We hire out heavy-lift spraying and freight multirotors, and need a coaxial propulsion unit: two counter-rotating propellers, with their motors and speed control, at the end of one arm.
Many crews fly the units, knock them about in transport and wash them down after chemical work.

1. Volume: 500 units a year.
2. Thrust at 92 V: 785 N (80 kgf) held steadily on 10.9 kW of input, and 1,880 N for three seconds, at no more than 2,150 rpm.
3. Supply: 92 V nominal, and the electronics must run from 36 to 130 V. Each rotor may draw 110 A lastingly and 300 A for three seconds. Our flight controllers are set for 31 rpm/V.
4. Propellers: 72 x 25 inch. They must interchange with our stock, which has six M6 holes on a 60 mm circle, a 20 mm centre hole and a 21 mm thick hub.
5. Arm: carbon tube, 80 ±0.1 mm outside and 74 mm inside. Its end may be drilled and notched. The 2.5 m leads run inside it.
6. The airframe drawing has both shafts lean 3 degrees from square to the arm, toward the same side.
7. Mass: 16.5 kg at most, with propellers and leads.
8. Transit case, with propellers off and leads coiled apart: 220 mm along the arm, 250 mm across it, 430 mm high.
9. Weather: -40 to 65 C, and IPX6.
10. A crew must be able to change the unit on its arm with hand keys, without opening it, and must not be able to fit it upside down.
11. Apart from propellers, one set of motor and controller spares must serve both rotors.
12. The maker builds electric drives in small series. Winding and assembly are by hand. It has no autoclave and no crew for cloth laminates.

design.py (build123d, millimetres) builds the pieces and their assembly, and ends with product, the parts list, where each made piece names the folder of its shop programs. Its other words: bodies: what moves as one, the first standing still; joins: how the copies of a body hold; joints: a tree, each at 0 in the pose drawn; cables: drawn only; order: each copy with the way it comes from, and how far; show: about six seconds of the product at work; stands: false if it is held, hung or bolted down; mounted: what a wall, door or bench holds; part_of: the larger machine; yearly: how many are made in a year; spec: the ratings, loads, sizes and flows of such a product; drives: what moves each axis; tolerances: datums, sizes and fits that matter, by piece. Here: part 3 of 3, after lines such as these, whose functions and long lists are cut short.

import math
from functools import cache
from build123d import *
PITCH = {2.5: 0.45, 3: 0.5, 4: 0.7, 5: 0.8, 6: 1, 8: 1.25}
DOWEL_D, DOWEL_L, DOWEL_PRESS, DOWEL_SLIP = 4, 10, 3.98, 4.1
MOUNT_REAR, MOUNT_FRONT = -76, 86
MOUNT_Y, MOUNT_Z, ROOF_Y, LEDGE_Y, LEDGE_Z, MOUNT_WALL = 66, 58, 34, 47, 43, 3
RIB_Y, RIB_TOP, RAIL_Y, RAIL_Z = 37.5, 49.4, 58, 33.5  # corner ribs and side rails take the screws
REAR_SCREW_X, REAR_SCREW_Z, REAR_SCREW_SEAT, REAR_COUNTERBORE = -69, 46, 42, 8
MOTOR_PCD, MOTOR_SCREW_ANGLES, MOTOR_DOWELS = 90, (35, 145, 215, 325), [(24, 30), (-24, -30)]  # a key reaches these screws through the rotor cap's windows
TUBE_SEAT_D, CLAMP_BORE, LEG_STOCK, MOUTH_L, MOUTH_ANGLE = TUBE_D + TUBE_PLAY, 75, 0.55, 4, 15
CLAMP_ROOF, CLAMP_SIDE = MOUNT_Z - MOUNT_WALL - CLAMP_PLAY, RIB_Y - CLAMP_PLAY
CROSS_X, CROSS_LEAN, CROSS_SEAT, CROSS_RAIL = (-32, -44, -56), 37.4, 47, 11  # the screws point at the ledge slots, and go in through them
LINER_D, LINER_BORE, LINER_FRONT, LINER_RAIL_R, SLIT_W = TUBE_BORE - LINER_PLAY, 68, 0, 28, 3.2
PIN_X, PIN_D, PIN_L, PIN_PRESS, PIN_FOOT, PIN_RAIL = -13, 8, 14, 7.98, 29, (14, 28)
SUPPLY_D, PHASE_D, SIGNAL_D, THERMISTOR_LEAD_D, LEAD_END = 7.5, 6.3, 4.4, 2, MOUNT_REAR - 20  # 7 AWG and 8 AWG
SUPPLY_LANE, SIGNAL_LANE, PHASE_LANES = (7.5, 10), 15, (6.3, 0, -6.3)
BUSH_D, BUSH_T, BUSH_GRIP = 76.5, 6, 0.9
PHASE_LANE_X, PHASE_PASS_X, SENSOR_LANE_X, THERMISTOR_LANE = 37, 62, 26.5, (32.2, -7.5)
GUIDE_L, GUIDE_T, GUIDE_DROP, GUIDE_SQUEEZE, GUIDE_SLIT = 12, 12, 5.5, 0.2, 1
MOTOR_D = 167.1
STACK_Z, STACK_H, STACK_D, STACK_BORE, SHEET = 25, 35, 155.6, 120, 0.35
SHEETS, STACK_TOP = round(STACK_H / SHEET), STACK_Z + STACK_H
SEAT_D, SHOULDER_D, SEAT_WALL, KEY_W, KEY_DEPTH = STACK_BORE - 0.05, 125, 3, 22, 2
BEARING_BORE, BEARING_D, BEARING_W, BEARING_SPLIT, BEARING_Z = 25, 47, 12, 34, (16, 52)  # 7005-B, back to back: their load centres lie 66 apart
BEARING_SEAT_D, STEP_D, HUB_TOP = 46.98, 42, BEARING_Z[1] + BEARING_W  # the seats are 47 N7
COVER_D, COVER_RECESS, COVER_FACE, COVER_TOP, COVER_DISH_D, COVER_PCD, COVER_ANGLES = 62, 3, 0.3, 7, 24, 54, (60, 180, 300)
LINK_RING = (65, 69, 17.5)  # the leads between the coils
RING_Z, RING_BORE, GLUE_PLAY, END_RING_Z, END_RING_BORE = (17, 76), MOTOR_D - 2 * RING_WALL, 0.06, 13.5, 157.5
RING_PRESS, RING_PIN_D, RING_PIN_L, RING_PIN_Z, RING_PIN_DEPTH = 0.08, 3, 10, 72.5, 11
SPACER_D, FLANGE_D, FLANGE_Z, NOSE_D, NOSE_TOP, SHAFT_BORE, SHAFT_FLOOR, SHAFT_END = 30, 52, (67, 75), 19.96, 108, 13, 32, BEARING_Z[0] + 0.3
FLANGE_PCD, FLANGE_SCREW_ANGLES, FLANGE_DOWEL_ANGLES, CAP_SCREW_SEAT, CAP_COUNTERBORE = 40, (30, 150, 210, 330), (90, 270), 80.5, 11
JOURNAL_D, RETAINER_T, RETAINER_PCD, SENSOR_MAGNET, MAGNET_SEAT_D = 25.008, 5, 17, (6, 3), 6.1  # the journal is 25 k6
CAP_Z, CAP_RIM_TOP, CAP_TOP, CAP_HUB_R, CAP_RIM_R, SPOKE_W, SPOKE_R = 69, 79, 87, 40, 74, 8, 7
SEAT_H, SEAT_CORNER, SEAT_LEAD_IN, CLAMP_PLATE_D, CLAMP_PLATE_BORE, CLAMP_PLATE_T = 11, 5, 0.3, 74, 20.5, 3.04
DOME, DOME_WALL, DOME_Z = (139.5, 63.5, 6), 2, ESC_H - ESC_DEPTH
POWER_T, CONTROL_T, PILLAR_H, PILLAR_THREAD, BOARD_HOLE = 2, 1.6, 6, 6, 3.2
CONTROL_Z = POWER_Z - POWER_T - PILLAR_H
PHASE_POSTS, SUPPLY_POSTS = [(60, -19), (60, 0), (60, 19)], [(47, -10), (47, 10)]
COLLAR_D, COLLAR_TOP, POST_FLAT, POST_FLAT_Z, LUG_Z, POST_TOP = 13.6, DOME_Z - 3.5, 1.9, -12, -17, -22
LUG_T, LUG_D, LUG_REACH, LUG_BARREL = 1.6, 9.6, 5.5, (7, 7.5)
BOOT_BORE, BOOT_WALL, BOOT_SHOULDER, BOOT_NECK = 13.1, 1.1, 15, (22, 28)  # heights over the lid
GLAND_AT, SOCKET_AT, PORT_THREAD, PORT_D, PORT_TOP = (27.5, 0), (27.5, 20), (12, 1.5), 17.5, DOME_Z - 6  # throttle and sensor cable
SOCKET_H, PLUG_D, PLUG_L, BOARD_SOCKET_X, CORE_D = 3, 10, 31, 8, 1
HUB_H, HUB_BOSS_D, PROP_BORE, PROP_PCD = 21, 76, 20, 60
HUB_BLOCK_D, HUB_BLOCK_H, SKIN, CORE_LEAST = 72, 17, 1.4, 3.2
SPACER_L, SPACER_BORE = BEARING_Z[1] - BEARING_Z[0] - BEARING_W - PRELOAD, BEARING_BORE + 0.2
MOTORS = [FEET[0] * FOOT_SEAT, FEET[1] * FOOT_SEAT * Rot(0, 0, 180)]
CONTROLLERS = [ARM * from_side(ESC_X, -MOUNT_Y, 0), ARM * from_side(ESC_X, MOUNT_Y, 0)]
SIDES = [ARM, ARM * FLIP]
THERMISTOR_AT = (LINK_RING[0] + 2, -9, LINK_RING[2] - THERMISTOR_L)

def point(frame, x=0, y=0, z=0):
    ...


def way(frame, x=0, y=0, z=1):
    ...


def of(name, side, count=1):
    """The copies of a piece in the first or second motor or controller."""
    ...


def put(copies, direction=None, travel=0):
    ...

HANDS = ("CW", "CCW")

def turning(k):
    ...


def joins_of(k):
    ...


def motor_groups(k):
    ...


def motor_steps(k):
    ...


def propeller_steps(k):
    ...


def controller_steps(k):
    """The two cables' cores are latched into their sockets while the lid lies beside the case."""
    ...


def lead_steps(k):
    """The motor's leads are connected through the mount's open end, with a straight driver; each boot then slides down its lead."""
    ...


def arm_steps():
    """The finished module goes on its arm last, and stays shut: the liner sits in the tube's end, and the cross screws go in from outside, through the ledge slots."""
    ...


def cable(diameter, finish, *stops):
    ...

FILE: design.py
def cables_of(k):
    """The near controller drives the upper motor, the far one the lower."""
    motor, esc, side, inward, up, aft = MOTORS[k], CONTROLLERS[k], SIDES[k], (0, 0, -1), (0, 0, 1), (-1, 0, 0)
    barrel, plug_end, guide = LUG_Z - LUG_REACH - LUG_BARREL[1] + 3, PORT_TOP - SOCKET_H - PLUG_L, (MOUNT_Z - GUIDE_DROP, MOUNT_Z - GUIDE_DROP + GUIDE_T)
    down_the_arm = lambda y, z: [(side, (x, -y, z), aft) for x in (LINER_FRONT + BUSH_T + 2, LEAD_END)]
    through_the_guide = lambda x, y: [(side, (x, y, z), up) for z in guide]
    to_the_board = lambda x, y: [(esc, (x, y, PORT_TOP + 8), up), (esc, (x - 6, y, CONTROL_Z - CONTROL_T - 2), aft), (esc, (BOARD_SOCKET_X + 3, y, CONTROL_Z - CONTROL_T - 2), aft)]
    # The phase leads are sleeved blue, yellow and green, and each is cut to reach its own post.
    past_its_fellow = lambda lane: [(side, (PHASE_PASS_X, -2, 4), (-0.25, 0.4, 1))] * (lane > 0)  # the two longest leads cross the mount side by side
    phases = [cable(PHASE_D, "black silicone", (esc, (x, y, barrel), inward), (esc, (x, y, DOME_Z - BOOT_NECK[1]), inward), *past_its_fellow(lane), *through_the_guide(PHASE_LANE_X, lane),
                    (motor, (PHASE_LANE_X, lane, -3), up), (motor, (58, lane, 18.3), (1, 0, 0.1)), (motor, (LINK_RING[0], lane, 19), (1, 0, 0.1)))
              for (x, y), lane in zip(PHASE_POSTS, PHASE_LANES)]
    supply = [cable(SUPPLY_D, finish, (esc, (x, y, barrel), inward), (esc, (x, y, DOME_Z - BOOT_NECK[1] + 2), inward), *down_the_arm(SUPPLY_LANE[0], math.copysign(SUPPLY_LANE[1], y)))
              for (x, y), finish in zip(SUPPLY_POSTS, ("black silicone", "red silicone"))]
    return phases + supply + [
        cable(SIGNAL_D, "black rubber", (esc, (*GLAND_AT, PORT_TOP + 8), inward), (esc, (*GLAND_AT, PORT_TOP - 22), inward), *down_the_arm(SIGNAL_LANE, 0)),
        *[cable(CORE_D, "white silicone", *to_the_board(*port)) for port in (GLAND_AT, SOCKET_AT)],  # the loose cores, side by side
        cable(SIGNAL_D, "black rubber", (esc, (*SOCKET_AT, plug_end), inward), (side, (SENSOR_LANE_X, 0, MOUNT_Z - 11), up), (side, (SENSOR_LANE_X / 2, 0, MOUNT_Z + 4), (-1, 0, 0.15)),
              (motor, (0, 0, -1), up), (motor, (0, 0, COVER_TOP), up)),
        cable(THERMISTOR_LEAD_D, "white silicone", (esc, (SOCKET_AT[0], SOCKET_AT[1] + 2, plug_end), inward), *through_the_guide(*THERMISTOR_LANE), (motor, (34.2, -8, 5), up),
              (motor, (43, -13, 13), (1, 0, 0)), (motor, (55, -9.7, 13.7), (1, 0, 0)), (motor, (THERMISTOR_AT[0] - 1, -9, 15), (1, 0, 0.1)))]


def made(name, material, finish, **more):
    return {name: {"folder": name.lower().replace(" ", "_"), "material": material, "finish": finish, **more}}


def bought(names, what, **more):
    return {name: {"bought": what, **more} for name in names}


def thread(male, size, pitch, first, last):
    return {"male": male, "d": size, "pitch": pitch, "from": [0, 0, first], "to": [0, 0, last]}


def held(datums, *features):
    return {"general": "ISO 2768-mK", "datums": datums, "features": list(features)}


ALLOY, ANODISED, STAINLESS = "aluminium 6061-T6", "#1c1c1e anodised aluminium", {"finish": "stainless steel"}
BEARING = "sealed angular contact ball bearing 7005-B-2RS, 25 x 47 x 12, 40 degrees, C 15.8 kN, C0 9.3 kN"
SUPPLY_V, SUPPLY_A = 92, 110
TOP_RPM, RATED_NM, PEAK_NM, THRUST_N, UPPER_SHARE = 2150, 33, 80, 1880, 0.58

product = {
    "name": "Coaxial propulsion module for a heavy-lift multirotor drone",
    "yearly": 500,
    "part_of": "heavy-lift multirotor drone",
    "stands": False,
    "mounted": ["Tube clamp-1", "Tube liner-1"],
    "pieces": {
        **made("Mount", ALLOY, ANODISED), **made("Tube clamp", ALLOY, ANODISED), **made("Tube liner", ALLOY, ANODISED), **made("Motor foot", ALLOY, ANODISED),
        **made("End plate", "PA6-GF30", "#242426 plastic"), **made("Lead bush", "silicone", "black rubber"), **made("Lead guide", "silicone", "black rubber"),
        # The laminations carry a bonding varnish, and the wound stator is dipped in varnish
        **made("Motor base", ALLOY, ANODISED), **made("Stator lamination", "electrical steel M270-35A", "steel"), **made("Encoder cover", ALLOY, ANODISED), **made("Encoder board", "FR4", "green"),
        # The shaft's bar is bought quenched and tempered. Spacer and retainer aren't magnetic, for the encoder's sake.
        **made("Shaft", "alloy steel 42CrMo4", "nickel"), **made("Bearing spacer", "stainless steel 303", "stainless steel"), **made("Shaft retainer", "stainless steel 303", "stainless steel"),
        **made("Abutment ring", "stainless steel 303", "stainless steel"),
        **made("Rotor cap", ALLOY, ANODISED), **made("Rotor ring", "mild steel S235", "#262628 paint"), **made("Magnet end ring", ALLOY, ANODISED),
        **made("Fan vane ring", "PA6-GF30", "#1c1c1e plastic"), **made("Fan disc", ALLOY, ANODISED), **made("Propeller seat", ALLOY, "#55565a anodised aluminium"), **made("Clamp plate", ALLOY, ANODISED),
        **made("Hub block", "phenolic laminate", "black plastic"), **made("Blade core CW", "foam", "white plastic"), **made("Blade core CCW", "foam", "white plastic"),
        **made("Propeller CW", "bakelite", "#202022 plastic"), **made("Propeller CCW", "bakelite", "#202022 plastic"),
        **bought([f"{side} spar {hand}" for side in ("Upper", "Lower") for hand in HANDS], "unidirectional carbon and epoxy prepreg tape, T700 fibre, 150 g/m2, 120 C cure, 130 GPa, 1200 MPa in compression", material="carbon fibre", finish="black plastic", grams=101),
        **made("Controller case", "aluminium A380", "#1c1c1e paint"), **made("Controller lid", "PA6-GF30 V0", "#1c1c1e plastic"), **made("Lamp lens", "PC", "#f2f2f2 plastic"),
        # The lid's gasket is closed-cell silicone sponge
        **made("Lid gasket", "foam", "black rubber"), **made("Lamp gasket", "silicone", "black rubber"),
        **bought(["Bridge gap filler", "Terminal gap filler"], "thermal gap filler, two-part ceramic-filled silicone with 0.25 mm spacer beads, 6 W/m K, 10 kV/mm, cured in place as a thermal pad", material="silicone", finish="grey rubber", grams=8),
        **bought(["Capacitor potting"], "thermally conductive silicone potting compound, 2 W/m K, UL 94 V-0", material="silicone", finish="grey rubber", grams=48),
        **made("Power board", "FR4", "green"), **made("Control board", "FR4", "green"), **made("Terminal post", "brass C360", "tin"),
        **bought(["Stator winding"], "enamelled copper wire, 220 C, wound as 36 coils in three phases, 31 rpm/V", material="copper", finish="copper", grams=800),
        **bought(["Stator insulation"], "epoxy resin powder for slot insulation, class H, 40 kV/mm, fused on in a fluid bed", material="epoxy resin", finish="#2f6f4f plastic", grams=20),
        **bought(["Rotor magnet"], "NdFeB arc magnet N45UH 35 x 10 x 2.7, 180 C", material="NdFeB", finish="nickel", grams=7),
        **bought(["Thermistor"], "NTC thermistor 10k, glass bead, 250 C", material="glass", finish="black plastic", grams=0.1),
        # A hub moment of 280 N m puts 4.2 kN on each bearing. The outer rings are set with retaining compound
        **bought(["Bearing outer ring"], BEARING, material="bearing steel", finish="steel", grams=52), **bought(["Bearing inner ring"], BEARING, material="bearing steel", finish="steel", grams=28),
        **bought(["Ring pin"], "slotted spring pin ISO 8752 3 x 10, heavy duty, 6.32 kN", material="spring steel", finish="blackened steel", grams=0.33, flexible=True),
        **bought(["Encoder magnet"], "MAGNET 6x3"),  # magnetised across its diameter, 150 C grade
        **bought(["Foot dowel", "Motor dowel", "Drive dowel"], f"ISO2338 {DOWEL_D}x{DOWEL_L}"), **bought(["Locating pin"], f"ISO2338 {PIN_D}x{PIN_L}"),
        # All screws go in with medium thread lock, but for those at the lenses, which have a nylon patch. Cap and propeller screws are of grade 12.9, at 10 and 8 N m.
        **bought(["Foot screw", "Motor screw"], "ISO4762 M8x25", **STAINLESS), **bought(["Cross screw"], "ISO4762 M5x20", **STAINLESS), **bought(["Cap screw"], "ISO4762 M6x14", finish="zinc steel"),
        **bought(["Propeller screw"], "ISO4762 M6x45", finish="zinc steel"), **bought(["Clamp screw"], "ISO4762 M4x12", **STAINLESS), **bought(["Controller screw"], "ISO4762 M4x14", **STAINLESS),
        **bought(["Lens screw"], "ISO4762 M2.5x12", **STAINLESS), **bought(["End plate screw"], "ISO10642 M3x12", **STAINLESS), **bought(["Cover screw"], "ISO10642 M3x10", **STAINLESS),
        **bought(["Retainer screw"], "ISO10642 M4x12", **STAINLESS), **bought(["Seat screw"], "ISO10642 M4x20", **STAINLESS),
        **bought(["Encoder screw", "Control board screw"], "ISO7380 M3x5", **STAINLESS), **bought(["Power board screw"], "ISO7380 M3x6", **STAINLESS),

        **bought(["Fan screw"], "ISO7380 M3x16", **STAINLESS), **bought(["Lug screw"], "ISO7380 M5x8", **STAINLESS),
        **bought(["Fan centre screw", "Lid screw"], "ISO7380 M3x10", **STAINLESS), **bought(["Post seal"], "ORING 7.5x1.5"), **bought(["Cover seal"], "ORING 44x1.5"),
        **bought(["Shaft plug"], "tube end plug or cap, plug for tube dia. 16 x 1-2", material="polyethylene", finish="black plastic", grams=1, flexible=True),
        **bought(["Phase boot"], "straight silicone sealing boot, for a 13.5 mm collar and 6 to 6.5 mm cable", material="silicone", finish="black rubber", grams=1.3, flexible=True),
        **bought(["Supply boot"], "straight silicone sealing boot, for a 13.5 mm collar and 7 to 8 mm cable", material="silicone", finish="black rubber", grams=1.3, flexible=True),
        **bought(["Signal gland"], "GLAND M12"),
        **bought(["Sensor socket"], "M8 circular panel connector, 8 ways, keyed, IP67, M12 x 1.5 panel thread, with flying leads", material="brass", finish="nickel", grams=9,
                 threads=[thread(True, *PORT_THREAD, 0, -8), thread(True, 8, 1, SOCKET_H, SOCKET_H + 6)]),
        **bought(["Sensor plug"], "M8 circular cable connector, 8 ways, keyed, IP67, with coupling nut, moulded on", material="TPU", finish="black plastic", grams=5, threads=[thread(False, 8, 1, 0, 6)]),
        # A 4.4 mm cable squeezes the grommet's wall by a fifth.
        **bought(["Cover grommet"], "silicone sealing grommet for a 6 mm hole, 6 x 4, 1.5 mm panel", material="silicone", finish="black rubber", grams=0.23, flexible=True),
        **bought(["Pillar"], "male-female hexagon standoff M3 x 6 + 6, 5.5 across flats, brass", material="brass", finish="brass", grams=1.4,
                 threads=[thread(True, 3, PITCH[3], 0, -PILLAR_THREAD), thread(False, 3, PITCH[3], PILLAR_H, 1.5)]),
        **bought(["Stacking header"], "low-profile pin header 2x4, 2.54 mm pitch, body 1.5 mm high", material="PBT-GF30", finish="black plastic", grams=0.4),
        **bought(["Stacking socket"], "low-profile socket strip 2x4, 2.54 mm pitch, 4.5 mm high", material="PBT-GF30", finish="black plastic", grams=0.5),
        **bought(["Cable lug"], "narrow-palm tubular cable lug M5 for 10 mm2 cable, tinned copper", material="copper", finish="tin", grams=3)},
    # The bands on seat, nose, cap and ring together leave the rotor 0.15 off centre at most, of the 0.55 of air.
    "tolerances": {
        "Motor base": held([[0, MOTOR_PCD / 2, 0], [BEARING_SEAT_D / 2, 0, BEARING_Z[0] + BEARING_W / 2]],
                           *[{"at": [BEARING_SEAT_D / 2, 0, z + BEARING_W / 2], "size": "JS7", "position": 0.03, "ra": 0.8} for z in BEARING_Z],
                           *[{"at": [(STEP_D + BEARING_D) / 4, 0, z], "place": 0.02} for z in (BEARING_Z[0] + BEARING_W, BEARING_Z[1])],
                           {"at": [-SEAT_D / 2, 0, STACK_Z + STACK_H / 2], "size": "js7", "position": 0.04}),
        "Bearing spacer": held([[SPACER_D / 2 - 1, 0, 0]], {"at": [SPACER_D / 2 - 1, 0, SPACER_L], "place": 0.02}),
        "Shaft": held([[FLANGE_PCD / 2, 0, FLANGE_Z[1]], [JOURNAL_D / 2, 0, BEARING_Z[1]]],
                      {"at": [JOURNAL_D / 2, 0, BEARING_Z[1]], "size": "js6", "ra": 0.8}, {"at": [NOSE_D / 2, 0, CAP_TOP], "size": "js7", "position": 0.03}),
        "Rotor cap": held([[0, FLANGE_D / 2 - 1, FLANGE_Z[1]], [PROP_BORE / 2, 0, CAP_TOP - 4]],
                          {"at": [PROP_BORE / 2, 0, CAP_TOP - 4], "size": "H7"}, {"at": [0, (RING_BORE + RING_PRESS) / 2, RING_PIN_Z], "size": "js7", "position": 0.04}),
        "Rotor ring": held([[MOTOR_D / 2 - 1, 0, RING_Z[1]], [RING_BORE / 2, 0, STACK_TOP]], {"at": [RING_BORE / 2, 0, STACK_TOP], "size": "JS7"}),
        "Magnet end ring": held([[MOTOR_D / 2 - 1, 0, RING_Z[0]]], {"at": [(RING_BORE - GLUE_PLAY) / 2, 0, RING_Z[0] + 4], "size": "js7"}),
        "Propeller seat": held([[0, PROP_PCD / 3, 0]], {"at": [PROP_BORE / 2, 0, SEAT_H / 2], "size": "H8"}),
        "Hub block": held([[0, PROP_PCD / 2, -HUB_BLOCK_H / 2]], {"at": [PROP_BORE / 2, 0, 0], "size": "H9"}),
        "Mount": held([[0, 25, MOUNT_WALL - MOUNT_Z], [MOUNT_REAR + 3, -RIB_Y, REAR_SCREW_Z]],
                      {"at": [0, 25, MOUNT_Z - MOUNT_WALL], "place": 0.04}, {"at": [MOUNT_REAR + 3, RIB_Y, REAR_SCREW_Z], "place": 0.04}),
        "Tube clamp": held([[0, 22, -CLAMP_ROOF], [MOUNT_REAR + 3, -CLAMP_SIDE, REAR_SCREW_Z]],
                           {"at": [0, 22, CLAMP_ROOF], "place": 0.04}, {"at": [MOUNT_REAR + 3, CLAMP_SIDE, REAR_SCREW_Z], "place": 0.04}, {"at": [CROSS_X[1], TUBE_SEAT_D / 2, 0], "size": "JS9"})},
    "bodies": {"frame": ["Mount-1"], "upper rotor": turning(0), "lower rotor": turning(1)},
    "joins": [["Locating pin-1", "Tube liner-1", "press"], ["Lead bush-1", "Tube clamp-1", "press"], *joins_of(0), *joins_of(1)],
    "joints": [{"name": f"{name} propeller", "type": "hinge", "on": "frame", "moves": f"{name} rotor", "at": point(motor), "axis": way(motor, z=-1)} for name, motor in zip(("upper", "lower"), MOTORS)],
    "drives": [{"joint": f"{name} propeller", "by": [f"Stator winding-{k + 1}", f"Rotor ring-{k + 1}"], "rated": RATED_NM, "peak": PEAK_NM, "speed": TOP_RPM * 6, "brake": False} for k, name in enumerate(("upper", "lower"))],
    # Supply, for each controller: the aircraft's 24 or 28 cell battery, 92 V nominal (36 to 130 V), 110 A lasting and 300 A for 3 s, by two 7 AWG leads to the supply posts.
    #   Link: ten polymer cans, 1500 uF, potted in the case's hump, with ceramics on each half bridge and a suppressor.
    #   Fuse, precharge and main disconnect are the aircraft's; the leads are 2.5 m long, and are drawn only as far as the arm tube
    # 12 V, 0.25 A: step-down converter on the power board, behind a fuse and a filter, for the gate drivers and the lamp. 3.3 V, 0.3 A: a second one, for microcontroller, amplifiers and encoder.
    # 5 V, isolated, 0.2 A: converter on the control board, for the bus side of the CAN transceiver.
    # Motor: three-phase bridge on the power board, by three phase leads from the phase posts, through mount, foot and base.
    # Encoder and thermistor: SPI and ADC of the microcontroller, by eight cores to the sensor socket; from its plug six cores run through the cover's grommet, and two to the winding.
    # Lamp: LEDs on the power board, switched by the control board. There is no brake.
    # Throttle and disarming: isolated CAN or opto-coupled PWM, by the five-core signal cable; none of its cores is joined to the battery's minus.
    "cables": cables_of(0) + cables_of(1),
    "order": [
        {"group": "liner", "steps": [put(["Tube liner-1"]), put(["Locating pin-1"], [0, 0, 1], 15)]},
        *motor_groups(0), *motor_groups(1),
        put(["Mount-1"]), put(["Tube clamp-1"], [-1, 0, 0], 105), put(of("Clamp screw", 0, 2), [0, -1, 0], 40), put(of("Clamp screw", 1, 2), [0, 1, 0], 40),
        *motor_steps(0), *motor_steps(1),
        put(["Lead bush-1"], [1, 0, 0], 90),
        *controller_steps(0), *controller_steps(1), *lead_steps(0), *lead_steps(1),
        put(["End plate-1"], [1, 0, 0], 20), put(of("End plate screw", 0, 4), [1, 0, 0], 20), *arm_steps(), *propeller_steps(0), *propeller_steps(1)],
    "show": [{"move": {"upper propeller": 180, "lower propeller": 180}, "seconds": 2}, {"light": True, "seconds": 0.5}, {"move": {"upper propeller": 1440, "lower propeller": 1440}, "seconds": 4, "steady": True}],
    # The rating is IPX6. The mass includes the full 2.5 m of leads, about 1,450 g, which aren't drawn
    "spec": {"grams": 16800, "ip": 6, "volts": SUPPLY_V, "watts": 10900, "rpm": TOP_RPM, "celsius": [-40, 65], "use": "vehicle, outdoor",
             "loads": [{"on": f"Hub block-{k + 1}", "newtons": round(THRUST_N * share), "way": [0, 0, 1]} for k, share in enumerate((UPPER_SHARE, 1 - UPPER_SHARE))]},
}
